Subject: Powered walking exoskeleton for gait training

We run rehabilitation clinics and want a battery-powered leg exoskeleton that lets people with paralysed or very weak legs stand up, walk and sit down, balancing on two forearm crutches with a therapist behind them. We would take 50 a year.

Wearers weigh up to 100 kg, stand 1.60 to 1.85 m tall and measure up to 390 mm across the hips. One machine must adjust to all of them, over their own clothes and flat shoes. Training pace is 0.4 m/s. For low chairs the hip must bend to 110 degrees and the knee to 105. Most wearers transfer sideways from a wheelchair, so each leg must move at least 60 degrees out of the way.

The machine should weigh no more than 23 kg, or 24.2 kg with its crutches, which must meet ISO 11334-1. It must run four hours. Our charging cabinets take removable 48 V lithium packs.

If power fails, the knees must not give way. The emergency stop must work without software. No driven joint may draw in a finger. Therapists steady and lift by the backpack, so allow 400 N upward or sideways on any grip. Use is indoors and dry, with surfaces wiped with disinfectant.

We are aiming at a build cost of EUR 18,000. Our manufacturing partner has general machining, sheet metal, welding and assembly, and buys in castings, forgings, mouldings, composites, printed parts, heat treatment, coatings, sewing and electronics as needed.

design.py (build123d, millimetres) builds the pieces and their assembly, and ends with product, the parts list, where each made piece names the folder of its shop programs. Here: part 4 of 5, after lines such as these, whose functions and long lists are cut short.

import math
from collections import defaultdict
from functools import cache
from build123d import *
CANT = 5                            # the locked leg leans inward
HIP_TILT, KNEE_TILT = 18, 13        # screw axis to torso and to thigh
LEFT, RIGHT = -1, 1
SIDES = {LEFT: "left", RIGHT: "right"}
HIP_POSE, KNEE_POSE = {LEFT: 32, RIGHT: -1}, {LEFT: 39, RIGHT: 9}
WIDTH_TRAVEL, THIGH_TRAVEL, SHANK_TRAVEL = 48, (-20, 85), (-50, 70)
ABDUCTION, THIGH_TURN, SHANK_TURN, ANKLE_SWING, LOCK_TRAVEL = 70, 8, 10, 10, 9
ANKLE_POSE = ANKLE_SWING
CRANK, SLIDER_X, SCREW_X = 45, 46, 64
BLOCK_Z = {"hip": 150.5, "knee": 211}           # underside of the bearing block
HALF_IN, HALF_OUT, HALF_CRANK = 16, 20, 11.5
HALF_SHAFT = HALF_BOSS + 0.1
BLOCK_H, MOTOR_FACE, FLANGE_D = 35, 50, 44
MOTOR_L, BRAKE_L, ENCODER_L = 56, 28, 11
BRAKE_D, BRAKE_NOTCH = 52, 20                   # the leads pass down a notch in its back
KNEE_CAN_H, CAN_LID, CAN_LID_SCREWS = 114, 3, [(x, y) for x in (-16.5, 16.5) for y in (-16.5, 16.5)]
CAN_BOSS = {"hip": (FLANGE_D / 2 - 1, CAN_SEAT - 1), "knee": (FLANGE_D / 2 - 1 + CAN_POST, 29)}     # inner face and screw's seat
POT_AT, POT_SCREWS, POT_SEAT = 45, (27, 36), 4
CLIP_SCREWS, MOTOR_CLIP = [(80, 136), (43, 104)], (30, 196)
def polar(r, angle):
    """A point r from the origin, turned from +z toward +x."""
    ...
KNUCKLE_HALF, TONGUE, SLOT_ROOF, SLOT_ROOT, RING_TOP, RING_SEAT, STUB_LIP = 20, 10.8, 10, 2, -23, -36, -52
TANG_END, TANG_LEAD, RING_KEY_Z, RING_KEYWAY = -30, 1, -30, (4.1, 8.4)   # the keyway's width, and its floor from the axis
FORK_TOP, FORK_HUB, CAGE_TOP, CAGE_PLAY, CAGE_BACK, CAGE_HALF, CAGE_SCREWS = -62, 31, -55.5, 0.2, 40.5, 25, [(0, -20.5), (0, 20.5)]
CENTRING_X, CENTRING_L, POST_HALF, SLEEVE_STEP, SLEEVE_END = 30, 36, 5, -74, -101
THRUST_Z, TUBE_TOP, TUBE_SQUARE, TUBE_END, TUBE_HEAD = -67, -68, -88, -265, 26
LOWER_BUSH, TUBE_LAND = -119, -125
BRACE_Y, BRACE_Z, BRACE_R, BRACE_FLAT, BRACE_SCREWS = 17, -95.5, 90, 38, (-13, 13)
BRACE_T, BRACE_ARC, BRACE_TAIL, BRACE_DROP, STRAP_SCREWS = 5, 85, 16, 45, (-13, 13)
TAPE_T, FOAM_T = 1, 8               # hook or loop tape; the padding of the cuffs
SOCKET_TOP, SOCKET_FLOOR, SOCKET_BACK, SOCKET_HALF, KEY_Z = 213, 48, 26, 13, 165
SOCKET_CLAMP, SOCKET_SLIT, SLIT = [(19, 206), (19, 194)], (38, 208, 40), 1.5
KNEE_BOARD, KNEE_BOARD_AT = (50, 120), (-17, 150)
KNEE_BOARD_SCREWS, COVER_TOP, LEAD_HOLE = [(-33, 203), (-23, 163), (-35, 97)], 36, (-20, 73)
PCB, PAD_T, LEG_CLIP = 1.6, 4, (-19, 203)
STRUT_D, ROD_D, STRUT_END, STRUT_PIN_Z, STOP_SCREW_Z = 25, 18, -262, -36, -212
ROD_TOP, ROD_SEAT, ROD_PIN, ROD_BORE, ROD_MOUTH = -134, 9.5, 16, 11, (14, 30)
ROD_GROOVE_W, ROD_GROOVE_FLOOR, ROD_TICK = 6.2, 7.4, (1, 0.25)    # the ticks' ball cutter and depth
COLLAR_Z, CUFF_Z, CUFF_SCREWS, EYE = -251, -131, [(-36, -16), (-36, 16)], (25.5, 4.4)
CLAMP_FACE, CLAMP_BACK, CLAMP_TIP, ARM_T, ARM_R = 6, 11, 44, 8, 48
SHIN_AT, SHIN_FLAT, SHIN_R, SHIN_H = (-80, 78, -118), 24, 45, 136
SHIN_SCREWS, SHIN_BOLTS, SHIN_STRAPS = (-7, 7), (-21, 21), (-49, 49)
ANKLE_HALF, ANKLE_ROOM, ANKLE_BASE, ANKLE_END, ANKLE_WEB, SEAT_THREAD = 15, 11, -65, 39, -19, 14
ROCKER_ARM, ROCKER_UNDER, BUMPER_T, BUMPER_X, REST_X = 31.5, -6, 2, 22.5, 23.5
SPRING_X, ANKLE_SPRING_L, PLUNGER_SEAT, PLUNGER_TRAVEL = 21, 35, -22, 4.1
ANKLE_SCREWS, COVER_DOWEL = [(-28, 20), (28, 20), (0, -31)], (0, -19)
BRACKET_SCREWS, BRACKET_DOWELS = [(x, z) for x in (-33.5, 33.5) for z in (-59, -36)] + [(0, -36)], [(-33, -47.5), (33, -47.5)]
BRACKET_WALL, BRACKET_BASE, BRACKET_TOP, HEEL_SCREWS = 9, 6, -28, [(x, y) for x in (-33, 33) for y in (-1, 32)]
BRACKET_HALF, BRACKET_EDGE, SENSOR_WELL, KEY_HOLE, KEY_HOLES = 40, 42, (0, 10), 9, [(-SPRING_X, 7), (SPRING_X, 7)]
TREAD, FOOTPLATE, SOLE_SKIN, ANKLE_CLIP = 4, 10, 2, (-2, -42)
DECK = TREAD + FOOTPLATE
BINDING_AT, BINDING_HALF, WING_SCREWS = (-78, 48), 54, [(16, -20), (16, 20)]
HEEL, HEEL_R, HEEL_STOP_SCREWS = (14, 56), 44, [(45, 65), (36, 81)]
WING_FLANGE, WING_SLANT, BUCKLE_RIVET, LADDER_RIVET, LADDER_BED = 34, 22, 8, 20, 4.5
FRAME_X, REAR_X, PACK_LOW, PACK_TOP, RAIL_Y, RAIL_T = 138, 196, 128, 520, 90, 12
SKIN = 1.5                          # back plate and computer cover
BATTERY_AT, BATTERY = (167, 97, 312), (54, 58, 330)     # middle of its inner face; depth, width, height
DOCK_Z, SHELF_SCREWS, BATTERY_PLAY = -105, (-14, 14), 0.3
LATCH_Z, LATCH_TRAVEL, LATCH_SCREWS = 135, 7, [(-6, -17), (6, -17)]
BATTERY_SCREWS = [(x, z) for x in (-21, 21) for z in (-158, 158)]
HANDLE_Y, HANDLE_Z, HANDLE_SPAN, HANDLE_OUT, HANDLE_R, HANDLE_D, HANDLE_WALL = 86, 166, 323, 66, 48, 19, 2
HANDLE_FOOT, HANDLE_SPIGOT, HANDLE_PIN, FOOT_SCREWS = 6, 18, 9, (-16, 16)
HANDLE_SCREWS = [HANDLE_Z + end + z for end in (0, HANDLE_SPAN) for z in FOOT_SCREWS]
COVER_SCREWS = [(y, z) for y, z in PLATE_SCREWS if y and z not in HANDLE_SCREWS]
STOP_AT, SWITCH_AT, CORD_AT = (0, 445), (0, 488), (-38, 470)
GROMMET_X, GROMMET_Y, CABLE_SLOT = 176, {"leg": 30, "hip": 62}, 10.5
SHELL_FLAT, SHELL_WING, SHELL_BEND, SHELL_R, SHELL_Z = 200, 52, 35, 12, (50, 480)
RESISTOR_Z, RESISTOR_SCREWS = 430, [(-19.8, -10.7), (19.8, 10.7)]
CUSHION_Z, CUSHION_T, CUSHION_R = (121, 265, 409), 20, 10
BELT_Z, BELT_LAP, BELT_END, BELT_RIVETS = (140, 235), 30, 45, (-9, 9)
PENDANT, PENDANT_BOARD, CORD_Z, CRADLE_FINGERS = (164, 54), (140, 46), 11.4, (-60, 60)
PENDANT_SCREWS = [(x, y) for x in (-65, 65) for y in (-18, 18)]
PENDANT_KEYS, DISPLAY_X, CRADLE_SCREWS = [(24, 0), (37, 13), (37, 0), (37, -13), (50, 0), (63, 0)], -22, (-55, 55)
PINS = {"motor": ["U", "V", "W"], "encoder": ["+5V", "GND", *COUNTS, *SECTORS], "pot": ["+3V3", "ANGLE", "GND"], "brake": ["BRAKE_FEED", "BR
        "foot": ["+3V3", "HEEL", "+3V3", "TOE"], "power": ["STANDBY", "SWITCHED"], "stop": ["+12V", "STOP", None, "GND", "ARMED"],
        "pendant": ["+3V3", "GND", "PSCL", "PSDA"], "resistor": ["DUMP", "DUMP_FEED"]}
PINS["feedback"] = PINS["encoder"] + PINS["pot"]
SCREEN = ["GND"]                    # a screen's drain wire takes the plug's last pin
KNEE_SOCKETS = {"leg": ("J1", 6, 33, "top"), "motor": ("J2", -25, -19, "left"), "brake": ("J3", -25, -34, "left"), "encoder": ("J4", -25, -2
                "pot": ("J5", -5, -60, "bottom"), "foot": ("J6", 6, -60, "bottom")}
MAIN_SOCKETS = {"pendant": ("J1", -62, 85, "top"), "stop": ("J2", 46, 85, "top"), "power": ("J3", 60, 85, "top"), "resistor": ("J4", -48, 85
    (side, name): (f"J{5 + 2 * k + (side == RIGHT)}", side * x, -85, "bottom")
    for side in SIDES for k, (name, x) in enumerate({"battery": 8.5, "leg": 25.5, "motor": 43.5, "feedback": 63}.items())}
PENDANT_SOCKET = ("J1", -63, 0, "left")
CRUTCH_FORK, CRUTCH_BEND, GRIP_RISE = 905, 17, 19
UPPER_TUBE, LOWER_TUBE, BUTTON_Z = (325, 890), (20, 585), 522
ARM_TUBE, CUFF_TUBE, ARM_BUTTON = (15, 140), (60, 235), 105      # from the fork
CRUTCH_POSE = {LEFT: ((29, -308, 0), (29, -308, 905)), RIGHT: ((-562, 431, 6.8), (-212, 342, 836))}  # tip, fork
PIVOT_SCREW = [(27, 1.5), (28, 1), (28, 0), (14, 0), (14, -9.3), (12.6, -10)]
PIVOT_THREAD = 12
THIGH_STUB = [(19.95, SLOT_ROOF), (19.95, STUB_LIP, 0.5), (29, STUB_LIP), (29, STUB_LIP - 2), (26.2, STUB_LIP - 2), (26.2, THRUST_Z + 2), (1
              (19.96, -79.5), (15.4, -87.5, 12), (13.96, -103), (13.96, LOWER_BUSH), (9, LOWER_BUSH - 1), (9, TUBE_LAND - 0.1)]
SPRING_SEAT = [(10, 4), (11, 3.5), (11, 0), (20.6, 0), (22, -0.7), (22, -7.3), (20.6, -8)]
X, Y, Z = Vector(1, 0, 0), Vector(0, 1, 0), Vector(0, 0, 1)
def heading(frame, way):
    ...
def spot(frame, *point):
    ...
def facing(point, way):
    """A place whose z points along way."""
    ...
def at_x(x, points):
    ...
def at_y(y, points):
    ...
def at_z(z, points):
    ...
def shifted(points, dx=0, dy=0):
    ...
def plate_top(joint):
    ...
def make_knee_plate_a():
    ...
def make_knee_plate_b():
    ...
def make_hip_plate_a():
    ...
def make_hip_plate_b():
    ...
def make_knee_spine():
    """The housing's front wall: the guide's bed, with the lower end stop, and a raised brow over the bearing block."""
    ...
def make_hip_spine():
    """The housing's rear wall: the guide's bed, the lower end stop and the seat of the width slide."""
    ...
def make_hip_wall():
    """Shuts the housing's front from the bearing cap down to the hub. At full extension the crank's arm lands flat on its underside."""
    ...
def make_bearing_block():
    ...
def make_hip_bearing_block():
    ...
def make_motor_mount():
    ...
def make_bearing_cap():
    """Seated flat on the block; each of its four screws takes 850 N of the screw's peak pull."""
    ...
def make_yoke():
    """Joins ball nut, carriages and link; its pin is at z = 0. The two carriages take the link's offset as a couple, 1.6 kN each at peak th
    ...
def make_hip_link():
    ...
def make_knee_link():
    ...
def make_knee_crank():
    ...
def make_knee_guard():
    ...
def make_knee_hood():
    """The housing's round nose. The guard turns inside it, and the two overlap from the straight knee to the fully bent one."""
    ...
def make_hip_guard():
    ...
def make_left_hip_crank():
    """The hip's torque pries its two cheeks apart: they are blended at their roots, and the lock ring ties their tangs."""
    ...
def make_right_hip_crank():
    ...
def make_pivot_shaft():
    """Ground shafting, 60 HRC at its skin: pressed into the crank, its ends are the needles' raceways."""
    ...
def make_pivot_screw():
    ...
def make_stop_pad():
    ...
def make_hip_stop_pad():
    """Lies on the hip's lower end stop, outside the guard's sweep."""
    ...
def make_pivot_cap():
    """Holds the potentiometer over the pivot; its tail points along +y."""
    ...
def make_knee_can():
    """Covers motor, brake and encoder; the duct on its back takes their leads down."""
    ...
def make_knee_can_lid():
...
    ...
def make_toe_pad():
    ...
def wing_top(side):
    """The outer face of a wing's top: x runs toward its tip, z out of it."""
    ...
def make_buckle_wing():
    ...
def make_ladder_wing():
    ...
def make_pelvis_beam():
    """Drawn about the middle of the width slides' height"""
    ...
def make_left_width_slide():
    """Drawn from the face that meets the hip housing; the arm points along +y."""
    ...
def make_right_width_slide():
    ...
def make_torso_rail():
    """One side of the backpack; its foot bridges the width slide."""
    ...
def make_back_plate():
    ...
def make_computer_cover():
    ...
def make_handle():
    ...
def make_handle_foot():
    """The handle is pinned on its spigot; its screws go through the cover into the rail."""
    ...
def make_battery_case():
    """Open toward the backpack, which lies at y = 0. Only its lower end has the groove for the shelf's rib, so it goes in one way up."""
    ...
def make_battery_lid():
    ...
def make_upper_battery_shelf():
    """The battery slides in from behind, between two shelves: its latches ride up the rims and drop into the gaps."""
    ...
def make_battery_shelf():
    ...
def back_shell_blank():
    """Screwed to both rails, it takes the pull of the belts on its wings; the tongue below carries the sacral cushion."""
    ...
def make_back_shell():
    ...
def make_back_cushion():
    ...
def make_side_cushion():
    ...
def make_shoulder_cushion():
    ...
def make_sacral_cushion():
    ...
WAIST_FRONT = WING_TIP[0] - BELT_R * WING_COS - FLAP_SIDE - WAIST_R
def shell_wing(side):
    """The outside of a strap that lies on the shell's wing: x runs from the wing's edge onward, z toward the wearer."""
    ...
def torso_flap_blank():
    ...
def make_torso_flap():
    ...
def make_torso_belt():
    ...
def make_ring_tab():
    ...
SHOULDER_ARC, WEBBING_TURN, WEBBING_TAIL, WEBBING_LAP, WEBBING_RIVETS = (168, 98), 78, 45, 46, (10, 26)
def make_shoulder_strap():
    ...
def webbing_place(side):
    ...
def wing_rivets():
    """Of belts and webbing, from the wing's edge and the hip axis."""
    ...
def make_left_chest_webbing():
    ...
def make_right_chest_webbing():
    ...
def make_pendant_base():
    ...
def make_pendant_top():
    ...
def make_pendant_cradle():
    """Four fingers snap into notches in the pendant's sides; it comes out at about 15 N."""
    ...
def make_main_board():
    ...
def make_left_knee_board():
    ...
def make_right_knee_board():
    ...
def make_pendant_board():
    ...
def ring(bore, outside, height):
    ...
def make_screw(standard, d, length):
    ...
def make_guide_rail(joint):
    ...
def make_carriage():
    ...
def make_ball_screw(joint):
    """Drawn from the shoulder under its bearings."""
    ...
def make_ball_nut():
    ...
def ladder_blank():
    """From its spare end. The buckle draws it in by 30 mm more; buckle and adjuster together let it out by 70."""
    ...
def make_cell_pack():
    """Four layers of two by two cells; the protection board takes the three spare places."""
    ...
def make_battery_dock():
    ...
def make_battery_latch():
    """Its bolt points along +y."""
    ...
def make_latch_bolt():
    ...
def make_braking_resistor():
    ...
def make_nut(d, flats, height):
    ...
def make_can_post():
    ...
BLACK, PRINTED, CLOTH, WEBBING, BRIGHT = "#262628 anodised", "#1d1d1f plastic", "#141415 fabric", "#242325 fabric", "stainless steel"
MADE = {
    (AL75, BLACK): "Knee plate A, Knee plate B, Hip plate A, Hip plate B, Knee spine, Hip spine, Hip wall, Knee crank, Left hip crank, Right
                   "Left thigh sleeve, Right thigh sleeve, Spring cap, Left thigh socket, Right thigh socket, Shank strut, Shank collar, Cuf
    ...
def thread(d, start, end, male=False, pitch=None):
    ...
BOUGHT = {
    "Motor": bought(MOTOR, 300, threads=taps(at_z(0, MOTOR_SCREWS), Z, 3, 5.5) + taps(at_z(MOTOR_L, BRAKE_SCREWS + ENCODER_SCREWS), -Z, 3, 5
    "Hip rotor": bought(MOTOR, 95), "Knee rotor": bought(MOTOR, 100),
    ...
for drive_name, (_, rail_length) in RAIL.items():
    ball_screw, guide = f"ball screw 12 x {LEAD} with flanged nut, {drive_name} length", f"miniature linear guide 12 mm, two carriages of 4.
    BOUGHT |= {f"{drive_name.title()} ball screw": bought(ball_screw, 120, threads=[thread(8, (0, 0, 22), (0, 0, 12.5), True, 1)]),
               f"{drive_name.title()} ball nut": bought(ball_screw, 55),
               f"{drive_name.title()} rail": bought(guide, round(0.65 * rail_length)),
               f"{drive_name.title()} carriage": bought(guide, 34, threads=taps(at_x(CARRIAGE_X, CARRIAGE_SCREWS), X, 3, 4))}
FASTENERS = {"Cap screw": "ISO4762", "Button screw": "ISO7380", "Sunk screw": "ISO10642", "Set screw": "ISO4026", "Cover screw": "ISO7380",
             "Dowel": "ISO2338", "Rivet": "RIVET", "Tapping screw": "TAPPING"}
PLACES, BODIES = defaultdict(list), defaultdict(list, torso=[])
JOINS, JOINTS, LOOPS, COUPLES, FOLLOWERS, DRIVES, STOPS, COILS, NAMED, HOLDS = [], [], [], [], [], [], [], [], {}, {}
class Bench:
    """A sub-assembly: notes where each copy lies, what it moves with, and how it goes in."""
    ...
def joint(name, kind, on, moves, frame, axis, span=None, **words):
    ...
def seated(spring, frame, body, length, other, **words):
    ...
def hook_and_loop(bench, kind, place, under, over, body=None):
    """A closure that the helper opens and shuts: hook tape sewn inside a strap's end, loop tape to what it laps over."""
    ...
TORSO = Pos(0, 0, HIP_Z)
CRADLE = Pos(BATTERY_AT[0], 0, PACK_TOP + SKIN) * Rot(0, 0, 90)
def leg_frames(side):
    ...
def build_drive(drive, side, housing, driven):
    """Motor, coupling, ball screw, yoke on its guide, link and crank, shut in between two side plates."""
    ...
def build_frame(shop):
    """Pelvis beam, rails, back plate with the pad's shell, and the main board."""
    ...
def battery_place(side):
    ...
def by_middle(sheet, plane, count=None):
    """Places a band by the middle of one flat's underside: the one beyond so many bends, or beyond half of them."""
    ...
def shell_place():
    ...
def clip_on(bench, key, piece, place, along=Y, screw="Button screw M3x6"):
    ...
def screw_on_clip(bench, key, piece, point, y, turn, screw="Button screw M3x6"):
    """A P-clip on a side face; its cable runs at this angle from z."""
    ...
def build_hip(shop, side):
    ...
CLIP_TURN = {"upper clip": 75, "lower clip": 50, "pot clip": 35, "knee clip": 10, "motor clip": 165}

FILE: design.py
def build_thigh(shop, side):
    leg, hand, frames = SIDES[side], SIDES[side].title(), leg_frames(side)
    knuckle, lock, upper, thigh = f"{leg} knuckle", f"{leg} lock ring", f"{leg} upper thigh", f"{leg} thigh"
    bench = Bench(f"{leg} thigh top", frames["knuckle"], knuckle)
    stub = bench.put("Thigh stub", Rot(0, 0, 90 + 90 * side))
    seated(bench.put("Lock spring", Pos(0, 0, STUB_LIP), travel=70), bench.frame * Pos(0, 0, STUB_LIP), knuckle, RING_SEAT - STUB_LIP, lock)
    collar = bench.put("Lock ring", Rot(0, 0, 90 + 90 * side), body=lock)
    bench.each("Set screw M4x10", [(0, side * (RING_KEYWAY[1] + 10.2), RING_KEY_Z)], Y * side, body=lock)
    fork = bench.put("Centring fork", way=-Z, travel=80)
    seat = facing((CENTRING_X, -CENTRING_L / 2, CENTRING_Z), Y)  # 326 N of preload: the thigh stays centred up to 9.8 Nm
    seated(bench.put("Centring spring", seat, X, 20, upper), bench.frame * seat, knuckle, CENTRING_L, upper, window=True)
    tube = bench.aside("tube", body=upper)
    inner = tube.put("Thigh tube")
    tube.put("Stub bush", Pos(0, 0, LOWER_BUSH), to=inner)
    tube.put("Thrust bush", Pos(0, 0, THRUST_Z), to=inner)
    sleeve = NAMED[side, "sleeve"] = tube.put(f"{hand} thigh sleeve", way=-Z, travel=210, to=inner)
    bench.take(tube, -Z)
    bench.each("Washer", [(0, 0, THIGH_STUB[-1][1])], -Z, 150)
    bench.each("Cap screw M6x12", [(0, 0, THIGH_STUB[-1][1] - 1.6)], -Z, 160)
    bench.put("Spring cap", body=upper, path=[heading(bench.frame, Z * 5), heading(bench.frame, X * 50)])
    for x, y in CAGE_SCREWS:
        bench.put("Button screw M4x16", Pos(x, y, CAGE_TOP), body=upper, path=[heading(bench.frame, Z * 16.5), heading(bench.frame, Y * y)])
    band = Plane((0, -side * BRACE_Y, BRACE_Z - BRACE_DROP), x_dir=X, z_dir=Y * -side).location
    flat, (sunk, threaded) = band * Pos(-BRACE_FLAT / 2, 0), brace_holes(side)
    brace = bench.put(f"{hand} thigh brace", flat, body=upper)
    bench.each("Sunk screw M4x12", [(flat * place).position for place in sunk], Y * -side, body=upper)
    loop = by_middle(thigh_strap_blank(), Plane(band).offset(BRACE_T), 1)
    strap = bench.put("Thigh strap", loop, -Z, 200, upper, brace, "glue")
    bench.each("Sunk screw M4x6", [spot(flat * place, 0, 0, 2) for place in threaded], heading(flat * threaded[0], Z), body=upper)
    hook_and_loop(bench, "Thigh", loop, strap, strap, upper)
    for pad, turn in (("Brace pad", 0), ("Thigh pad", 180)):
        bench.put(pad, band * Rot(0, 0, turn) * Pos(1, 0, BRACE_T + 2), body=upper, to=strap, by="glue", in_place="wound")
    shop.take(bench, -Z)
    shop.put("Knuckle pin", TORSO.inverse() * bench.frame * facing((KNUCKLE_HALF, 0, 0), -X), travel=44, body=f"{leg} hip crank", to=NAMED[f"{leg} hip", "crank"])

    knee = build_drive("knee", side, thigh, f"{leg} shank")
    screw_on_clip(knee, (side, "knee clip"), "Lead clip", polar(POT_SCREWS[1], POT_AT), -side * HALF_OUT, CLIP_TURN["knee clip"])
    screw_on_clip(knee, (side, "motor clip"), "Cable clip", MOTOR_CLIP, -side * HALF_OUT, CLIP_TURN["motor clip"], "Button screw M3x5")
    shop.take(knee, heading(Rot(0, -KNEE_TILT, 0), -Z), 160)
    fitter = Bench("", frames["knee"], thigh)
    fitter.steps = shop.steps
    key, = fitter.each("Set screw M5x16", [(SOCKET_BACK - 1.3, 0, KEY_Z)], X)
    fitter.each("Cap screw M5x20", at_y(side * (SOCKET_HALF - 5), SOCKET_CLAMP), Y * side)
    fitter.put(f"{hand} knee board", knee_board_place(side))
    screw_on_clip(fitter, (side, "leg clip"), "Cable clip", LEG_CLIP, side * (HALF_OUT + PCB), 180, "Button screw M3x10")

    crank, socket = NAMED[f"{leg} hip", "crank"], NAMED[f"{leg} knee", "wall"]
    joint(f"{leg} abduction", "hinge", f"{leg} hip crank", knuckle, bench.frame, X * side, [0, ABDUCTION], after={f"{leg} lock": LOCK_TRAVEL}, holds_by=[collar, crank])
    joint(f"{leg} lock", "slide", knuckle, lock, bench.frame * Pos(0, 0, RING_TOP), -Z, [0, LOCK_TRAVEL])
    joint(f"{leg} thigh rotation", "hinge", knuckle, upper, bench.frame * Pos(0, 0, THRUST_Z), Z, [-THIGH_TURN, THIGH_TURN])
    joint(f"{leg} thigh length", "slide", upper, thigh, frames["knee"] * Pos(0, 0, SOCKET_TOP), -Z, list(THIGH_TRAVEL), holds_by=[socket, inner])
    STOPS.extend([{"joint": f"{leg} abduction", "at": 0, "between": [stub, crank]}, {"joint": f"{leg} lock", "at": 0, "between": [collar, crank]},
                  {"joint": f"{leg} lock", "at": LOCK_TRAVEL, "between": [collar, stub]},
                  *[{"joint": f"{leg} thigh rotation", "at": end * THIGH_TURN, "between": [fork, sleeve]} for end in SIDES],
                  *[{"joint": f"{leg} thigh length", "at": end, "between": [key, inner]} for end in THIGH_TRAVEL]])


def knee_board_place(side):
    return Plane((KNEE_BOARD_AT[0], side * HALF_OUT, KNEE_BOARD_AT[1]), x_dir=X * -side, z_dir=Y * side).location


TOE_SENSOR, HEEL_SENSOR = (40, (-165, 48), (-4, 48), (-4, SENSOR_WELL[1])), (30, (4, 70), (4, SENSOR_WELL[1]))

def build_foot(side):
    leg, hand, frames = SIDES[side], SIDES[side].title(), leg_frames(side)
    foot, lower, turn = f"{leg} foot", f"{leg} lower shank", Rot(0, 0, 90 + 90 * side)
    layer = lambda z, thickness: Pos(0, 0, z) if side == LEFT else Pos(0, 0, z + thickness) * Rot(180, 0, 0)
    bench = Bench(f"{leg} sole", frames["foot"], foot)
    plate = NAMED[side, "footplate"] = bench.put(f"{hand} footplate")
    across = Pos(0, -(1 + side) * BINDING_AT[1], 0)  # both bindings have their buckle on the wearer's left
    heel_screws = [(x, -side * y) for x, y in HEEL_STOP_SCREWS]
    for zone in ("Toe", "Heel"):
        NAMED[side, zone] = bench.put(f"{zone} sensor", layer(DECK, 0.4), Z, to=plate, by="glue")
    bench.put("Toe pad", layer(DECK, 2), Z, to=plate, by="glue")
    bench.put("Heel pad", layer(DECK, 6), Z, to=plate, by="glue")
    bench.put(f"{hand} heel stop", Pos(0, 0, DECK))
    bench.each("Sunk screw M4x10", at_z(DECK + 4, heel_screws), Z)
    for wing, way in (("Buckle wing", LEFT), ("Ladder wing", RIGHT)):
        bench.put(wing, across * WING_AT[way], Z, 100)
        bench.each("Button screw M4x8", [spot(across * WING_AT[way], *p, 3) for p in WING_SCREWS], Z, 12)
    ladder = wing_top(RIGHT) * Pos(0, 0, LADDER_BED) * ladder_blank().along(ladder_blank().starts[2]).inverse()
    bench.step([bench.copy(piece, across * place) for piece, place in (("Buckle", wing_top(LEFT)), ("Ladder strap", ladder), ("Strap adjuster", wing_top(RIGHT)))], Z, 60)
    for way, x in ((LEFT, BUCKLE_RIVET), (RIGHT, LADDER_RIVET)):
        bench.put("Rivet 4x5", across * wing_top(way) * Pos(x, 0, 2), travel=25)

    ankle = Bench(f"{leg} ankle unit", frames["ankle"], foot)
    housing = NAMED[side, "ankle"] = ankle.put("Ankle housing", turn)
    ankle.each("Ankle pin", [(0, 0, 0)], Y * -side, to=housing)
    bumpers = {way: ankle.put("Ankle bumper", Rot(0, way * ANKLE_SWING, 0) * Pos(way * BUMPER_X, 0, ROCKER_UNDER - BUMPER_T), Y * -side, 35, to=housing, by="glue")
               for way in SIDES}
    swing = ankle.aside("rocker", Rot(0, -ANKLE_POSE, 0), lower)
    rocker = swing.put("Ankle rocker")
    swing.each("Ankle bush", [(0, -10, 0)], Y, to=rocker)
    rests = swing.each("Hardened rest", [(way * REST_X, 0, ROCKER_UNDER) for way in SIDES], -Z, to=rocker)
    NAMED[side, "rod"] = swing.put("Shank rod", turn, to=rocker)
    swing.each("Dowel 5x22", [(0, -11, ROD_PIN)], Y, to=rocker)
    ankle.take(swing, Y * -side, 40)
    # The stance spring eases the shank onto its stop with 6 to 10 Nm; the heel spring lifts the toe with 5 to 8. Both work between 440 and 730 MPa.
    for name, x, sunk, rest in (("stance", -SPRING_X, PLUNGER_TRAVEL, rests[0]), ("heel", SPRING_X, 0, rests[1])):
        body, seat = f"{leg} {name} plunger", Pos(x, 0, PLUNGER_SEAT - ANKLE_SPRING_L)
        plunger = ankle.put("Ankle plunger", Pos(x, 0, -sunk), -Z, 65, body)
        seated(ankle.put(f"{name.title()} spring", seat, -Z), ankle.frame * seat, foot, ANKLE_SPRING_L - sunk, body)
        ankle.put("Spring seat", seat, -Z, 25)
        joint(body, "slide", foot, body, ankle.frame * Pos(x, 0, ANKLE_WEB + 3), Z, [sunk - PLUNGER_TRAVEL, sunk])
        FOLLOWERS.append({"joint": body, "between": [plunger, rest], "toward": 1})
        STOPS.append({"joint": body, "at": sunk, "between": [plunger, housing]})
    ankle.each("Dowel 8x14", at_y(-side * (ANKLE_HALF - 14), [COVER_DOWEL]), Y * -side, to=housing)
    ankle.put("Ankle cover", turn, Y * -side)
    ankle.each("Sunk screw M4x12", at_y(-side * ANKLE_HALF, ANKLE_SCREWS), Y * -side)
    clip_on(ankle, (side, "ankle clip"), "Lead clip", Plane((ANKLE_END, -side * ANKLE_CLIP[0], ANKLE_CLIP[1]), x_dir=Y * -side, z_dir=X).location, Y * side)
    ankle.each("Dowel 6x16", at_y(side * (ANKLE_HALF + BRACKET_WALL - 16), BRACKET_DOWELS), Y * side, to=housing)
    ankle.put("Ankle bracket", Rot(side * CANT, 0, 0) * turn, Y * side, 80)
    ankle.each("Sunk screw M5x16", at_y(side * (ANKLE_HALF + BRACKET_WALL), BRACKET_SCREWS), Y * side)
    bench.take(ankle, path=[heading(bench.frame, Y * side * 80)])
    bench.each("Sunk screw M5x16", [(x, -side * y, TREAD) for x, y in HEEL_SCREWS], -Z)
    bench.put(f"{hand} tread", way=-Z, to=plate, by="glue")
    joint(f"{leg} ankle", "hinge", lower, foot, frames["ankle"], Y, [-ANKLE_SWING - ANKLE_POSE, ANKLE_SWING - ANKLE_POSE], holds_by="load")  # the wearer works it against the springs
    STOPS.extend({"joint": f"{leg} ankle", "at": -way * ANKLE_SWING - ANKLE_POSE, "between": [rocker, bumper]} for way, bumper in bumpers.items())
    return bench


def build_shank(shop, side):
    leg, hand, frames = SIDES[side], SIDES[side].title(), leg_frames(side)
    shank, flip, crank = f"{leg} shank", Rot(90 + 90 * side, 0, 0), NAMED[f"{leg} knee", "crank"]
    bench = Bench(leg, frames["shank"], shank)
    bench.steps = shop.steps
    strut = NAMED[side, "strut"] = bench.put("Shank strut", way=-Z, to=crank, by="glue")
    bench.each("Dowel 5x22", [(0, -side * 11, STRUT_PIN_Z)], Y * side, to=crank)
    bench.put("Cuff key", Pos(0, 0, CUFF_Z), -X, 20)
    bench.put("Cuff clamp", Pos(0, 0, CUFF_Z) * flip, -Z, 170, to=strut, by="clamp")
    bench.put("Shank collar", Pos(0, 0, COLLAR_Z) * flip, -Z, to=strut, by="clamp")
    foot = build_foot(side)
    bench.take(foot, path=[heading(bench.frame, Z * -140)])
    bench.each("Set screw M3x5", [(0, -side * (ROD_GROOVE_FLOOR + 5.3), STOP_SCREW_Z)], Y * -side)
    bench.each("Cap screw M5x16", [(17.5, side * 6, COLLAR_Z)], Y * side)

    front = Plane((SHIN_AT[0], -side * SHIN_AT[1], SHIN_AT[2]), x_dir=Y, z_dir=X)
    cuff = bench.aside("shin cuff")
    shell = cuff.put("Shin shell", by_middle(shin_shell_blank(), front))
    cuff.put("Shin mount", front.location * Rot(0, 180, 0))
    for piece, height, way in (("Sunk screw M4x12", 3, X), ("Wide washer", -4, -X), ("Nut", -5, -X)):
        cuff.each(piece, [spot(front.location, 0, z, height) for z in SHIN_BOLTS], way)
    pad = cuff.put("Shin pad", by_middle(shin_pad_blank(), front.offset(3)), X, 80, to=shell, by="glue")
    cuff.put("Shin cushion", by_middle(shin_cushion_blank(), front.offset(3 + PAD_T)), Z, 150, to=pad, by="glue")
    for z in SHIN_STRAPS:
        loop = Pos(0, 0, z) * by_middle(shin_strap_blank(), front.offset(-2))
        strap = cuff.put("Shin strap", loop, Z * z / abs(z), to=pad, by="sew")
        hook_and_loop(cuff, "Shin", loop, strap, strap)
    cuff.put(f"{hand} shin arm", Plane((-ARM_START, side * (CLAMP_FACE + ARM_T), CUFF_Z), x_dir=-X, z_dir=Y * -side).location, -X, 90)
    cuff.each("Button screw M5x18", [spot(front.location, y, 0, -12 - ARM_T) for y in SHIN_SCREWS], -X)
    bench.take(cuff, -X, 160)
    NAMED["legs done"], _ = bench.each("Button screw M6x25", at_y(side * (CLAMP_FACE + ARM_T), shifted(CUFF_SCREWS, 0, CUFF_Z)), Y * side)
    joint(f"{leg} shank fit", "turn-slide", shank, f"{leg} lower shank", bench.frame * Pos(0, 0, STRUT_END), -Z,
          {"slide": list(SHANK_TRAVEL), "turn": [-SHANK_TURN, SHANK_TURN]}, holds_by=[strut, NAMED[side, "rod"]])


def fit_potentiometer(shop, drive, side, body, driven):
    """It sits in the inner pivot cap; the hip has a second, empty cap outside."""
    name, inward = f"{SIDES[side]} {drive}", side if drive == "knee" else -side
    bench = Bench(name, leg_frames(side)[f"{drive} drive"], body)
    bench.steps = shop.steps
    for face in (inward,) if drive == "knee" else (inward, -inward):
        seat = Rot(0, POT_AT, 0) * Plane((0, face * HALF_OUT, 0), x_dir=X * -face, z_dir=Y * face).location
        if face == inward:
            sensor = bench.aside("potentiometer", seat)
            cover = sensor.put("Pivot cap")
            NAMED[name, "pot"], wiper = sensor.unit("Potentiometer", "Potentiometer rotor", Location(), driven, -Z)
            PLACES["Potentiometer rotor"][-1] = bench.frame * facing((0, face * HALF_OUT, 0), Y * face)
            JOINS.extend([[NAMED[name, "pot"], cover, "glue"], [wiper, NAMED[name, "axle"], "press"]])  # a slit hexagon that springs in its socket
            bench.take(sensor, Z, 30)
        else:
            bench.put("Pivot cap", seat)
        bench.each("Button screw M3x8", at_y(face * (HALF_OUT + 4), [polar(r, POT_AT) for r in POT_SCREWS]), Y * face)


def close_covers(shop):
    cover = shop.aside("computer cover")
    sheet = cover.put("Computer cover", Pos(FRAME_X + 0.5, 0, PACK_LOW - SKIN))
    cover.unit("Stop switch", "Stop button", facing((REAR_X + SKIN, *STOP_AT), X), "torso", X)
    cover.each("Switch nut", at_x(REAR_X, [STOP_AT]), -X, 45)
    cover.put("Power switch", Plane((REAR_X + SKIN, *SWITCH_AT), x_dir=Y, z_dir=X).location, to=sheet, by="snap")
    shop.take(cover, X)
    shop.each("Button screw M4x10", at_x(REAR_X + SKIN, COVER_SCREWS), X)
    for side in SIDES:
        grip = shop.aside(f"{SIDES[side]} handle", Pos(REAR_X + SKIN + HANDLE_FOOT, side * HANDLE_Y, HANDLE_Z))
        bar = grip.put("Handle")
        for z in (0, HANDLE_SPAN):
            foot = grip.put("Handle foot", Plane((0, 0, z), x_dir=Y * side, z_dir=X).location, -X, to=bar, by="glue")
            grip.each("Dowel 4x18", [(HANDLE_PIN, -9, z)], Y, to=foot)
        shop.take(grip, X)
        shop.each("Button screw M5x20", [(REAR_X + SKIN + HANDLE_FOOT, side * RAIL_Y, z) for z in HANDLE_SCREWS], X, 22)
    for name, y in GROMMET_Y.items():
        places = [(GROMMET_X, side * y) for side in SIDES]
        NAMED.update(zip(places, shop.each(f"{name.title()} grommet", at_z(PACK_LOW - SKIN, places), -Z, 10, to=sheet, by="snap")))
    shop.each("Cord grommet", at_x(REAR_X + SKIN, [CORD_AT]), X, to=sheet, by="snap")
    for side, leg in SIDES.items():
        for drive, body, driven in (("hip", f"{leg} pelvis", f"{leg} hip crank"), ("knee", f"{leg} thigh", f"{leg} shank")):
            fit_potentiometer(shop, drive, side, body, driven)
            fitter = Bench("", leg_frames(side)[f"{drive} drive"] * Pos(0, 0, plate_top(drive)), body)
            fitter.steps = shop.steps
            for face in SIDES if drive == "knee" else ():
                fitter.each("Can post", [(SCREW_X, face * (FLANGE_D / 2 - 1), 8)], Y * face, 10)
            can = NAMED[f"{leg} {drive}", "can"] = fitter.put(f"{drive.title()} can", travel=115 if drive == "knee" else 90)
            for face in SIDES:
                fitter.each("Button screw M3x5" if drive == "knee" else "Button screw M3x8", [(SCREW_X, face * CAN_BOSS[drive][1], 8)], Y * face, 10)
            if drive == "hip":
                NAMED[side, "can grommet"], = fitter.each("Hip grommet", [(HIP_CAN_BACK, 0, HIP_CAN_GLAND)], X, to=can, by="snap")
            else:
                fitter.put("Knee can lid", Pos(SCREW_X, 0, KNEE_CAN_H), travel=15)
                fitter.each("Lid screw", at_z(KNEE_CAN_H, shifted(CAN_LID_SCREWS, SCREW_X)), Z, 15)
        fitter.frame = leg_frames(side)["knee"]
        fitter.put(f"{leg.title()} board cover", way=Y * side)
        fitter.each("Cover screw M3x20", at_y(side * (COVER_TOP - 1), KNEE_BOARD_SCREWS), Y * side)


def fit_batteries(shop):
    """They pull out backward, and are charged off the machine."""
    for side, leg in SIDES.items():
        battery = f"{leg} battery"
        bay = Bench(leg, TORSO * battery_place(side), battery)
        bay.steps = shop.steps
        pack = bay.aside("battery pack")
        pack.put("Battery case")
        pack.put("Cell pack", way=Y)
        lid = pack.put("Battery lid", way=Y)
        pack.each("Lid screw", at_y(0, BATTERY_SCREWS), Y)
        bay.take(pack, X * -side, 75)
        latches = {f"{leg} upper latch": Location(), f"{leg} lower latch": Rot(0, 180, 0)}
        for name, end in latches.items():
            place = end * Plane((0, -BATTERY[1], LATCH_Z), x_dir=X, z_dir=-Y).location
            latch = bay.unit("Battery latch", "Latch bolt", place, name, -Y, 14)
            bay.each("Tapping screw 2.9x9.5", [spot(place, *p, 3) for p in LATCH_SCREWS], -Y, 12)
            joint(name, "slide", battery, name, bay.frame * place * Pos(0, 10, 4), -Y, [0, LATCH_TRAVEL], holds_by=latch)  # by the spring inside it
        home = FRAME_X - BATTERY_AT[0] + BATTERY[0] / 2
        joint(battery, "slide", "torso", battery, bay.frame * Pos(0, -BATTERY[1] / 2), X * -side, [home, 70], comes_out=True, after=dict.fromkeys(latches, LATCH_TRAVEL))
        STOPS.append({"joint": battery, "at": home, "between": [lid, "Back plate-1"]})


def dress_torso(shop):
    """Pendant, belts, flap and cushions."""
    tray = shop.put("Pendant cradle", CRADLE)
    shop.each("Rivet 4x3.5", [spot(CRADLE, x, 0, 2) for x in CRADLE_SCREWS], Z)
    pendant = shop.aside("pendant", CRADLE * Pos(0, 0, 5))
    pendant.put("Pendant base")
    keypad = pendant.put("Pendant board", Pos(0, 0, 8))
    pendant.put("Display", Pos(DISPLAY_X, 0, 8 + PCB), to=keypad, by="solder")
    pendant.each("Key", at_z(8 + PCB, PENDANT_KEYS), Z, to=keypad, by="solder")
    pendant.each("Cord bush", [(-PENDANT[0] / 2, 0, CORD_Z)], -X, to=pendant.put("Pendant top"), by="snap")
    pendant.each("Tapping screw 2.9x13", at_z(3, PENDANT_SCREWS), -Z)
    shop.take(pendant, Z, 40)
    JOINS.append(["Pendant base-1", tray, "snap"])

    belts = {}
    for side, leg in SIDES.items():
        wing = shell_wing(side)
        for z in BELT_Z:
            place = Pos(0, 0, z) * wing * Pos(-BELT_LAP, 0)
            belt = shop.put("Torso belt", place, in_place="wound")
            belts[belt] = place
            pull = Plane((WAIST_FRONT - 2, side * (BELT_END + 4), z), x_dir=Y * -side, z_dir=-X).location
            pull_ring = shop.put("D-ring", pull * Pos(0, 0, 1))
            JOINS.append([pull_ring, shop.put("Ring tab", pull * Pos(-16.2, 0), to=belt, by="sew", in_place="threaded"), "linked"])
        buckle = shop.put("Cam buckle", webbing_place(side) * Pos(WEBBING_TAIL, 0), heading(webbing_place(side), -Z), to=NAMED[side, "shoulder"], by="sew")
        shop.put(f"{leg.title()} chest webbing", webbing_place(side), to=buckle, by="clamp", in_place="threaded")
        shop.each("Rivet washer", [spot(wing, x, -side * z) for x, z in wing_rivets()], heading(wing, -Z), 6)
        shop.each("Rivet 4x5.8", [spot(wing, x, -side * z, 5) for x, z in wing_rivets()], heading(wing, Z))
    belly = Plane((WAIST_FRONT + 2 * TAPE_T, 0, 0), x_dir=Y, z_dir=X)
    flap = shop.put("Torso flap", by_middle(torso_flap_blank(), belly), in_place="wound")
    for belt, place in belts.items():
        hook_and_loop(shop, "Belt", place, flap, belt)

    shell, sheet = NAMED["shell"], back_shell_blank()
    cushions = [("Sacral cushion", 1, sheet.length / 2, SHELL_Z[0] - 40), *[("Back cushion", 1, sheet.length / 2, z) for z in CUSHION_Z]]
    for panel, x in ((0, SHELL_WING / 2), (2, sheet.length - SHELL_WING / 2)):
        cushions += [*[("Side cushion", panel, x, z) for z in CUSHION_Z[:2]], ("Shoulder cushion", panel, x, CUSHION_Z[2] - 26)]
    for piece, panel, x, z in cushions:
        shop.put(piece, shell_place() * sheet.panel(panel) * Pos(x, z, sheet.thickness), travel=25, to=shell, by="glue")


def build_crutch(shop, side):
    tip, fork = CRUTCH_POSE[side]
    along = (Vector(fork) - Vector(tip)).normalized()
    bench = Bench(f"{SIDES[side]} crutch", Plane(tip, x_dir=Y.cross(along), z_dir=along).location, "torso")
    leg, arm = Location(), Pos(0, 0, CRUTCH_FORK) * Rot(0, CRUTCH_BEND, 0)
    buttons = Pos(0, 0, BUTTON_Z), arm * Pos(0, 0, ARM_BUTTON)
    places = {"Crutch handle": [Pos(0, 0, CRUTCH_FORK)], "Crutch upper tube": [leg], "Crutch lower tube": [leg], "Crutch tip": [leg], "Crutch arm tube": [arm],
              "Crutch cuff tube": [arm], "Crutch cuff": [arm * Pos(0, 0, CUFF_TUBE[1])], "Crutch clip": buttons, "Snap button": buttons,
              "Crutch collar": [Pos(0, 0, UPPER_TUBE[0]), arm * Pos(0, 0, ARM_TUBE[1]) * Rot(180, 0, 0)]}
    shop.step([bench.copy(piece, place) for piece in places for place in places[piece]], Y * side, 200)


def build_all():
    shop = Bench("", TORSO, "torso")
    build_frame(shop)
    fit_batteries(shop)
    for side in SIDES:
        build_hip(shop, side)
        build_thigh(shop, side)
        build_shank(shop, side)
    close_covers(shop)
    dress_torso(shop)
    for side in SIDES:
        build_crutch(shop, side)
    return shop.steps


# ======== Wiring

def tagged(side, net):
    """The main board's name for a net of one side."""
    return net if net.startswith(("+", "GND")) else f"{SIDES[side][0].upper()}_{net}"


def held(frame, at, along, **how):
    return {"at": spot(frame, *at), "along": heading(frame, along)} | how


def wire_end(copy, frame, at, out, by="lead", **words):
    return {"on": copy, "by": by, "at": spot(frame, *at), "out": heading(frame, out)} | words


def plug_on(board, socket, **words):
    return {"board": f"{board}-1", "ref": socket[0]} | words


def led(frame, *points):
    return [spot(frame, *point) for point in points]


def wires(plug, unit, nets, size, colours, amps, pins=None, skip=0):
    """From pin to like pin, or from the pin so many further on."""
    return [[net, f"{plug}.{pin + skip}", f"{unit}.{pin}", f"{size} {colour} silicone", amps] for pin, net, colour in zip(pins or range(1, 9), nets, colours.split())]


def cable(kind, d, start, end, nets, colours, amps, pins=None, skip=0):
    cores = [[net, str(pin), str(pin + skip), colour, amps] for pin, net, colour in zip(pins or range(1, 13), nets, colours.split())]
    return {"kind": kind, "d": d, "from": start, "to": end, "cores": cores}


def stripped(body, frame, at, along):
    """Where a cable's jacket and screen end."""
    return held(frame, at, along, body=body, by="strip")


LEADS = {"motor": ("AWG20", "black brown grey", 4.8), "encoder": ("AWG28", "red black white green yellow blue violet grey", 0.03),
         "pot": ("AWG28", "orange pink brown", 0.001), "brake": ("AWG26", "red blue", 0.15)}


def unit_wires(*units):
    return [wire for unit in units for wire in wires(f"{unit} plug", unit, PINS[unit], *LEADS[unit])]


def backpack_harnesses():
    main = lambda key, **words: plug_on("Main board", MAIN_SOCKETS[key], **words)
    for side, leg in SIDES.items():
        dock = (BATTERY_AT[0], side * (BATTERY_AT[1] - 14), BATTERY_AT[2] + DOCK_Z)
        yield {"name": f"{leg.title()} battery", "after": NAMED["frame done"],
               "ends": {"plug": main((side, "battery"), keyed="either pack may feed either inlet"),
                        "dock": wire_end(NAMED[side, "dock"], TORSO, dock, Y * -side, "solder", row=Z, pitch=8)},
               "runs": [{"via": ["plug", 105, *led(TORSO, (160, side * 18, 203), (170, side * 45, 200)), "dock"], "cover": "twisted"}],
               "wires": wires("plug", "dock", ["GND", tagged(side, "PACK")], "AWG16", "black red", 9)}
    yield {"name": "Stop switch", "after": NAMED["frame done"],
           "ends": {"plug": main("stop"), "switch": wire_end("Stop switch-1", TORSO, (REAR_X - 20, 11, STOP_AT[1]), Y, "screw", row=X, pitch=5)},
           "runs": [{"via": ["plug", 115, *led(TORSO, (158, 56, 438), (172, 50, 460)), "switch"], "cover": "twisted"}],
           "wires": wires("plug", "switch", filter(None, PINS["stop"]), "AWG24", "red orange white blue", 0.01, (1, 2, 4, 5))}
    yield {"name": "Power switch", "after": NAMED["frame done"],
           "ends": {"plug": main("power"), "switch": wire_end("Power switch-1", TORSO, (REAR_X + SKIN - 17, *SWITCH_AT), -X, "solder", row=Y, pitch=7)},
           "holds": {"plate": held(TORSO, (FRAME_X + 1.6, 64, 448), Z, by="tape", on="Back plate-1")},
           "runs": [{"via": ["plug", 42, "plate", 132, *led(TORSO, (146, 58, 490), (150, 22, 502), (158, 2, 490)), "switch"], "cover": "twisted"}],
           "wires": wires("plug", "switch", PINS["power"], "AWG24", "red violet", 0.4)}
    tags = {name: wire_end("Braking resistor-1", TORSO, (FRAME_X + 7.5, side * 33, RESISTOR_Z + 1), Z, "solder") for side, name in SIDES.items()}
    yield {"name": "Braking resistor", "after": NAMED["frame done"], "ends": {"plug": main("resistor", keyed="too short to reach the batteries' inlets")} | tags,
           "runs": [["plug", 55, *led(TORSO, (150, -42, 450)), "left"], ["plug", 140, *led(TORSO, (146, -40, 462), (143, 0, 470), (144, 28, 458)), "right"]],
           "wires": [[net, f"plug.{pin}", f"{tag}.1", f"AWG18 {colour} silicone", 3.3] for pin, net, tag, colour in zip((1, 2), PINS["resistor"], tags, ("blue", "red"))]}
    outlet = (BATTERY_AT[0], -PENDANT[0] / 2 + 1, PACK_TOP + SKIN + 5 + CORD_Z)
    yield {"name": "Pendant cord", "after": NAMED["frame done"],
           "ends": {"plug": main("pendant"), "pendant": plug_on("Pendant board", PENDANT_SOCKET, fitted_in_place=True)},
           "holds": {"grommet": held(TORSO, (REAR_X + 4, *CORD_AT), X, by="Cord grommet-1", after="Cord grommet-1"),
                     "outlet": held(TORSO, outlet, Y, by="Cord bush-1", after="Cord bush-1")},
           "runs": [["plug", 125, *led(TORSO, (150, -66, 445), (160, -54, 478)), "grommet", 700,
                     *led(TORSO, (232, -30, 440), (222, 10, 280), (220, -14, 245), (218, -40, 280), (210, -56, 500), (204, -84, 546), (184, -120, 544)), "outlet", 14, "pendant"]],
           "cables": [cable("4x0.14 cable", 4, "plug", "pendant", PINS["pendant"], "red black white green", 0.05)]}


def leg_harnesses(side):
    leg, hand, frames = SIDES[side], SIDES[side].title(), leg_frames(side)
    hip, knee, thigh, shank, foot = [frames[key] for key in ("hip drive", "knee drive", "knee", "shank", "foot")]
    outward = lambda frame, *points: led(frame, *[(x, side * y, z) for x, y, z in points])
    main = lambda key: plug_on("Main board", MAIN_SOCKETS[side, key], keyed="too short to reach the other side's socket")
    local = lambda key: plug_on(f"{hand} knee board", KNEE_SOCKETS[key])
    unit = lambda drive, name, at, out: wire_end(NAMED[f"{leg} {drive}", name], frames[f"{drive} drive"], at, out)
    pot = lambda drive, face: unit(drive, "pot", (0, face * (HALF_OUT + POT_SEAT + 1.5), 11), Z)
    nets = lambda name: [tagged(side, net) for net in PINS[name]]
    sleeved, braided = [lambda *via, cover=cover: {"via": list(via), "cover": cover} for cover in ("sleeve", "braid")]

    def leaving(name):
        place = GROMMET_X, side * GROMMET_Y[name]
        return held(TORSO, (*place, PACK_LOW - 3), -Z, by=NAMED[place], after=NAMED[place])

    # The motor and the feedback each have a screened cable, which is stripped inside the can.
    top, tail = plate_top("hip"), BLOCK_Z["hip"] + MOTOR_FACE + MOTOR_L
    gland, before = top + HIP_CAN_GLAND, {"encoder": 0, "pot": len(PINS["encoder"]), "motor": len(PINS["feedback"] + SCREEN)}
    yield {"name": f"{hand} hip", "after": NAMED["legs done"],
           "ends": {"motor plug": main("motor"), "feedback plug": main("feedback"), "cores": stripped(f"{leg} pelvis", hip, (HIP_CAN_BACK - 6, 0, gland), -X),
                    "motor": unit("hip", "motor", (SCREW_X + 20, 0, tail - 10), X), "encoder": unit("hip", "encoder", (SCREW_X + 14, 0, tail + 5), X), "pot": pot("hip", -side)},
           "holds": {"pack": leaving("hip"), "clip": HOLDS[side, "pot clip"],
                     "can": held(hip, (HIP_CAN_BACK + 1, 0, gland), -X, by=NAMED[side, "can grommet"], after=NAMED[side, "can grommet"])},
           "runs": [["motor plug", 115, "pack"], ["feedback plug", 120, "pack"],
                    braided("pack", 275, *outward(TORSO, (190, 72, 85), (228, 130, 82), (225, 190, 130)), "can"), ["can", 7, "cores"],
                    ["cores", 63, *outward(hip, (92, 4, top + 30), (99, 6, top + 50)), "motor"],
                    ["cores", 83, *outward(hip, (94, -2, top + 30), (100, -6, top + 62), (92, -2, tail + 4)), "encoder"],
                    sleeved("cores", 138, *outward(hip, (92, -8, top + 17), (84, -18, top + 6), (80, -28, top), (62, -25, 148)), "clip"),
                    sleeved("clip", 111, *outward(hip, (18, -22.5, 68), (1, -23, 32)), "pot")],
           "cables": [cable("3x0.5 screened robot cable", 4.8, "motor plug", "cores", nets("motor"), *LEADS["motor"][1:], skip=before["motor"]),
                      cable("12x0.08 screened robot cable", 4.4, "feedback plug", "cores", nets("feedback") + SCREEN, f"{LEADS['encoder'][1]} {LEADS['pot'][1]} clear", 0.03)],
           "wires": [wire for name, skip in before.items() for wire in wires("cores", name, nets(name), *LEADS[name], skip=skip)]}

    # The loop over the hip is long enough for the longest thigh.
    yield {"name": f"{hand} leg", "after": NAMED["legs done"], "ends": {"torso": main("leg"), "thigh": local("leg")},
           "holds": {"pack": leaving("leg"), "upper": HOLDS[side, "upper clip"], "lower": HOLDS[side, "lower clip"], "board": HOLDS[side, "leg clip"]},
           "runs": [braided("torso", 115, "pack", 345, *outward(TORSO, (188, 42, 62), (200, 120, 42), (185, 212, 88)), "upper", 54, "lower", 425,
                            *outward(frames["hip"], (5, 38, 58), (-70, 46, 20)), *outward(thigh, (-70, 46, 320), (-18, 28, 255)), "board", 12, "thigh")],
           "cables": [cable("3x0.14 screened twisted pair robot cable", 3.2, "torso", "thigh", ["CANH", "CANL", *SCREEN], "yellow green clear", 0.05, (4, 8, 3))],
           "wires": wires("torso", "thigh", ["GND", tagged(side, "LEG") + ">+48V"], "AWG18", "black red", 4.4, (1, 5))
           + wires("torso", "thigh", ["STOP", "GND", "SWITCHED"], "AWG26", "white black orange", 0.15, (2, 6, 7))}

    top, tail = plate_top("knee"), BLOCK_Z["knee"] + MOTOR_FACE + MOTOR_L
    yield {"name": f"{hand} knee", "after": NAMED["legs done"],
           "ends": {f"{name} plug": local(name) for name in ("motor", "encoder", "brake")} | {
               "motor": unit("knee", "motor", (SCREW_X - 20, 0, tail - 12), -X), "brake": unit("knee", "brake", (SCREW_X - BRAKE_NOTCH, 4, tail + 2), -X),
               "encoder": unit("knee", "encoder", (SCREW_X - 14, 0, tail + BRAKE_L + 6), -X), "cores": stripped(f"{leg} thigh", knee, (38, -6, top + 62), Z)},
           "holds": {"duct": held(knee, (19.5, 0, top + 4.5), -Z, body=f"{leg} thigh"), "clip": HOLDS[side, "motor clip"]},
           "runs": [["motor", 65, *led(knee, (32, 0, top + 45)), "duct"], ["brake", 85, *led(knee, (35, 5, top + 62), (28, 5, top + 30)), "duct"],
                    ["encoder", 50, *led(knee, (41, -3, top + 90)), "cores", 63, "duct"],
                    sleeved("duct", 72, *outward(thigh, (-71, 12, 224), (-72, 25, 208)), "clip"),
                    ["clip", 57, "encoder plug"], sleeved("clip", 68, "motor plug"), sleeved("clip", 92, *outward(thigh, (-76, 24, 128)), "brake plug")],
           "cables": [cable("9x0.05 screened cable", 3.2, "encoder plug", "cores", PINS["encoder"] + SCREEN, LEADS["encoder"][1] + " clear", 0.03)],
           "wires": unit_wires("motor", "brake") + wires("cores", "encoder", PINS["encoder"], *LEADS["encoder"])}

    x, z = LEAD_HOLE
    yield {"name": f"{hand} knee angle", "after": NAMED["legs done"], "ends": {"pot plug": local("pot"), "pot": pot("knee", side)},
           "runs": [sleeved("pot plug", 118, *outward(thigh, (x, 13, z), (x, -13, z), (x + 5, -23, z - 14), (-8, -23, 32)), "pot")], "wires": unit_wires("pot")}

    # The sensors come with sealed leads, which run under the ankle housing, outside the shoe.
    tails = {zone: wire_end(NAMED[side, zone], foot, (sensor[-1][0], -side * (sensor[-1][1] + 1), DECK + 0.4), Z, row=heading(foot, X), pitch=2.5)
             for zone, sensor in (("Heel", HEEL_SENSOR), ("Toe", TOE_SENSOR))}
    yield {"name": f"{hand} foot", "after": NAMED["legs done"], "ends": {"plug": local("foot") | {"fitted_in_place": True}} | tails,
           "holds": {"knee": HOLDS[side, "knee clip"], "strut": held(shank, (STRUT_D / 2 + 1.6, 0, CUFF_Z + 42), -Z, tie=NAMED[side, "strut"]),
                     "ankle": HOLDS[side, "ankle clip"], "well": held(foot, (15, -side * 14, DECK + 8), X, body=f"{leg} foot")},
           "runs": [sleeved("plug", 70, "knee", 145, *outward(shank, (2, 30, -15), (19, 10, -58)), "strut", 458,
                            *outward(shank, (36, -6, -108), (72, -50, -160), (44, -14, -208), (EYE[0], -EYE[1], COLLAR_Z + 12), (EYE[0], -EYE[1], COLLAR_Z - 12), (58, -4, -360)), "ankle",
                            52, *outward(foot, (40, -13, DECK + 11)), "well"),
                    ["well", 18, "Heel"], ["well", 25, "Toe"]],
           "wires": wires("plug", "Heel", PINS["foot"], "AWG28", "black grey", 0.001) + wires("plug", "Toe", PINS["foot"][2:], "AWG28", "black brown", 0.001, (3, 4))}


def bill():
    pieces = {name: {"folder": name.lower().replace(" ", "_"), "material": material, "finish": finish}
              for (material, finish), names in MADE.items() for name in names.split(", ")} | BOUGHT
    for name in PLACES.keys() - pieces.keys():
        kind, _, size = name.rpartition(" ")
        pieces[name] = {"bought": f"{FASTENERS[kind]} {size}", "finish": BRIGHT if kind == "Cover screw" else "blackened steel"}
    pieces["Pivot screw"]["threads"] = [thread(14, (0, 0, -2), (0, 0, PIVOT_SCREW[-1][1]), True)]
    pieces["Spring seat"]["threads"] = [thread(22, (0, 0, 0), (0, 0, SPRING_SEAT[-1][1]), True)]
    pieces["Pivot shaft"]["threads"] = [thread(14, (0, 0, side * HALF_SHAFT), (0, 0, side * (HALF_SHAFT - PIVOT_THREAD))) for side in SIDES]
    return dict(sorted(pieces.items()))


def from_base(body):
    return [each for first in JOINTS if first["on"] == body for each in (first, *from_base(first["moves"]))]


def stride(seconds, left, right):
    """One moment of the gait, from the flexion of each leg's hip, knee and ankle."""
    move = {}
    for side, (hip, knee, ankle) in ((LEFT, left), (RIGHT, right)):
        move |= {f"{SIDES[side]} hip": hip - HIP_POSE[side], f"{SIDES[side]} knee": knee - KNEE_POSE[side], f"{SIDES[side]} ankle": ankle - ANKLE_POSE}
    return {"move": move, "seconds": seconds}


def copies(name, piece):
    return [place * piece for place in PLACES[name]]


if __name__ == "__main__":
    order, stance = build_all(), leg_frames(RIGHT)
    assembly = Compound(children=[
        *copies("Pelvis beam", make_pelvis_beam()),  # Pelvis beam
        *copies("Torso rail", make_torso_rail()),  # Torso rail
        *copies("Battery shelf", make_battery_shelf()),  # Battery shelf
        *copies("Upper battery shelf", make_upper_battery_shelf()),  # Upper battery shelf
        *copies("Back plate", make_back_plate()),  # Back plate
        *copies("Back shell", make_back_shell()),  # Back shell
        *copies("Shoulder strap", make_shoulder_strap()),  # Shoulder strap
        *copies("Main board", make_main_board()),  # Main board
        *copies("Battery case", make_battery_case()),  # Battery case
        *copies("Battery lid", make_battery_lid()),  # Battery lid
        *copies("Hip spine", make_hip_spine()),  # Hip spine
        *copies("Stop pad", make_stop_pad()),  # Stop pad
        *copies("Hip stop pad", make_hip_stop_pad()),  # Hip stop pad
        *copies("Yoke", make_yoke()),  # Yoke
        *copies("Hip bearing block", make_hip_bearing_block()),  # Hip bearing block
        *copies("Bearing block", make_bearing_block()),  # Bearing block
        *copies("Bearing cap", make_bearing_cap()),  # Bearing cap
        *copies("Motor mount", make_motor_mount()),  # Motor mount
        *copies("Hip link", make_hip_link()),  # Hip link
        *copies("Left hip crank", make_left_hip_crank()),  # Left hip crank
        *copies("Hip guard", make_hip_guard()),  # Hip guard
        *copies("Hip wall", make_hip_wall()),  # Hip wall
        *copies("Hip plate A", make_hip_plate_a()),  # Hip plate A
        *copies("Hip plate B", make_hip_plate_b()),  # Hip plate B
        *copies("Pivot shaft", make_pivot_shaft()),  # Pivot shaft
        *copies("Pivot screw", make_pivot_screw()),  # Pivot screw
        *copies("Left width slide", make_left_width_slide()),  # Left width slide
        *copies("Thigh stub", make_thigh_stub()),  # Thigh stub
        *copies("Lock spring", make_lock_spring()),  # Lock spring
        *copies("Lock ring", make_lock_ring()),  # Lock ring
        *copies("Centring fork", make_centring_fork()),  # Centring fork
        *copies("Centring spring", make_centring_spring()),  # Centring spring

        *copies("Thigh tube", make_thigh_tube()),  # Thigh tube
        *copies("Left thigh sleeve", make_left_thigh_sleeve()),  # Left thigh sleeve
        *copies("Spring cap", make_spring_cap()),  # Spring cap
        *copies("Left thigh brace", make_left_thigh_brace()),  # Left thigh brace
        *copies("Thigh strap", make_thigh_strap()),  # Thigh strap
        *copies("Thigh pad", make_thigh_pad()),  # Thigh pad
        *copies("Brace pad", make_brace_pad()),  # Brace pad
        *copies("Knee spine", make_knee_spine()),  # Knee spine
        *copies("Knee link", make_knee_link()),  # Knee link
        *copies("Knee crank", make_knee_crank()),  # Knee crank
        *copies("Knee guard", make_knee_guard()),  # Knee guard
        *copies("Knee hood", make_knee_hood()),  # Knee hood
        *copies("Left thigh socket", make_left_thigh_socket()),  # Left thigh socket
        *copies("Knee plate A", make_knee_plate_a()),  # Knee plate A
        *copies("Knee plate B", make_knee_plate_b()),  # Knee plate B
        *copies("Left knee board", make_left_knee_board()),  # Left knee board
        *copies("Shank strut", make_shank_strut()),  # Shank strut
        *copies("Cuff clamp", make_cuff_clamp()),  # Cuff clamp
        *copies("Shank collar", make_shank_collar()),  # Shank collar
        *copies("Left footplate", make_left_footplate()),  # Left footplate
        *copies("Toe pad", make_toe_pad()),  # Toe pad
        *copies("Heel pad", make_heel_pad()),  # Heel pad
        *copies("Left heel stop", make_left_heel_stop()),  # Left heel stop
        *copies("Buckle wing", make_buckle_wing()),  # Buckle wing
        *copies("Ladder wing", make_ladder_wing()),  # Ladder wing
        *copies("Ankle housing", make_ankle_housing()),  # Ankle housing
        *copies("Ankle rocker", make_ankle_rocker()),  # Ankle rocker
        *copies("Shank rod", make_shank_rod()),  # Shank rod
        *copies("Ankle plunger", make_ankle_plunger()),  # Ankle plunger
        *copies("Stance spring", make_stance_spring()),  # Stance spring
        *copies("Spring seat", make_spring_seat()),  # Spring seat
        *copies("Heel spring", make_heel_spring()),  # Heel spring
        *copies("Ankle cover", make_ankle_cover()),  # Ankle cover
        *copies("Ankle bracket", make_ankle_bracket()),  # Ankle bracket
        *copies("Left tread", make_left_tread()),  # Left tread
        *copies("Shin shell", make_shin_shell()),  # Shin shell
        *copies("Shin mount", make_shin_mount()),  # Shin mount
        *copies("Shin pad", make_shin_pad()),  # Shin pad
        *copies("Shin cushion", make_shin_cushion()),  # Shin cushion
        *copies("Shin strap", make_shin_strap()),  # Shin strap
        *copies("Left shin arm", make_left_shin_arm()),  # Left shin arm
        *copies("Right hip crank", make_right_hip_crank()),  # Right hip crank
        *copies("Right width slide", make_right_width_slide()),  # Right width slide
        *copies("Right thigh sleeve", make_right_thigh_sleeve()),  # Right thigh sleeve
        *copies("Right thigh brace", make_right_thigh_brace()),  # Right thigh brace
        *copies("Right thigh socket", make_right_thigh_socket()),  # Right thigh socket
        *copies("Right knee board", make_right_knee_board()),  # Right knee board
        *copies("Right footplate", make_right_footplate()),  # Right footplate
        *copies("Right heel stop", make_right_heel_stop()),  # Right heel stop
        *copies("Right tread", make_right_tread()),  # Right tread
        *copies("Right shin arm", make_right_shin_arm()),  # Right shin arm
        *copies("Computer cover", make_computer_cover()),  # Computer cover
        *copies("Handle", make_handle()),  # Handle
        *copies("Handle foot", make_handle_foot()),  # Handle foot
        *copies("Pivot cap", make_pivot_cap()),  # Pivot cap
        *copies("Hip can", make_hip_can()),  # Hip can
        *copies("Knee can", make_knee_can()),  # Knee can
        *copies("Knee can lid", make_knee_can_lid()),  # Knee can lid
        *copies("Left board cover", make_left_board_cover()),  # Left board cover
        *copies("Right board cover", make_right_board_cover()),  # Right board cover
        *copies("Pendant cradle", make_pendant_cradle()),  # Pendant cradle
        *copies("Pendant base", make_pendant_base()),  # Pendant base
        *copies("Pendant board", make_pendant_board()),  # Pendant board
        *copies("Pendant top", make_pendant_top()),  # Pendant top
        *copies("Torso belt", make_torso_belt()),  # Torso belt
        *copies("Ring tab", make_ring_tab()),  # Ring tab
        *copies("Left chest webbing", make_left_chest_webbing()),  # Left chest webbing
        *copies("Right chest webbing", make_right_chest_webbing()),  # Right chest webbing
        *copies("Torso flap", make_torso_flap()),  # Torso flap
        *copies("Sacral cushion", make_sacral_cushion()),  # Sacral cushion
        *copies("Back cushion", make_back_cushion()),  # Back cushion
        *copies("Side cushion", make_side_cushion()),  # Side cushion
        *copies("Shoulder cushion", make_shoulder_cushion()),  # Shoulder cushion
        *copies("Battery dock", make_battery_dock()),  # Battery dock
        *copies("Standoff", ring(3, 4.2, 10)),  # Standoff
        *copies("Braking resistor", make_braking_resistor()),  # Braking resistor
        *copies("Small nut", make_nut(3, 5.5, 2.4)),  # Small nut
        *copies("Spacer", ring(4.2, 12, 3)),  # Spacer
        *copies("Can post", make_can_post()),  # Can post
        *copies("Rivet washer", ring(4.3, 9, 0.8)),  # Rivet washer
        *copies("Cell pack", make_cell_pack()),  # Cell pack
        *copies("Lid screw", make_screw("ISO7050", 2.9, 9.5)),  # Lid screw
        *copies("Battery latch", make_battery_latch()),  # Battery latch
        *copies("Latch bolt", make_latch_bolt()),  # Latch bolt
        *copies("Hip rail", make_guide_rail("hip")),  # Hip rail
        *copies("Hip carriage", make_carriage()),  # Hip carriage
        *copies("Hip ball nut", make_ball_nut()),  # Hip ball nut
        *copies("Hip ball screw", make_ball_screw("hip")),  # Hip ball screw
        *copies("Thrust bearing outer", ring(13.1, 22, 7)),  # Thrust bearing outer
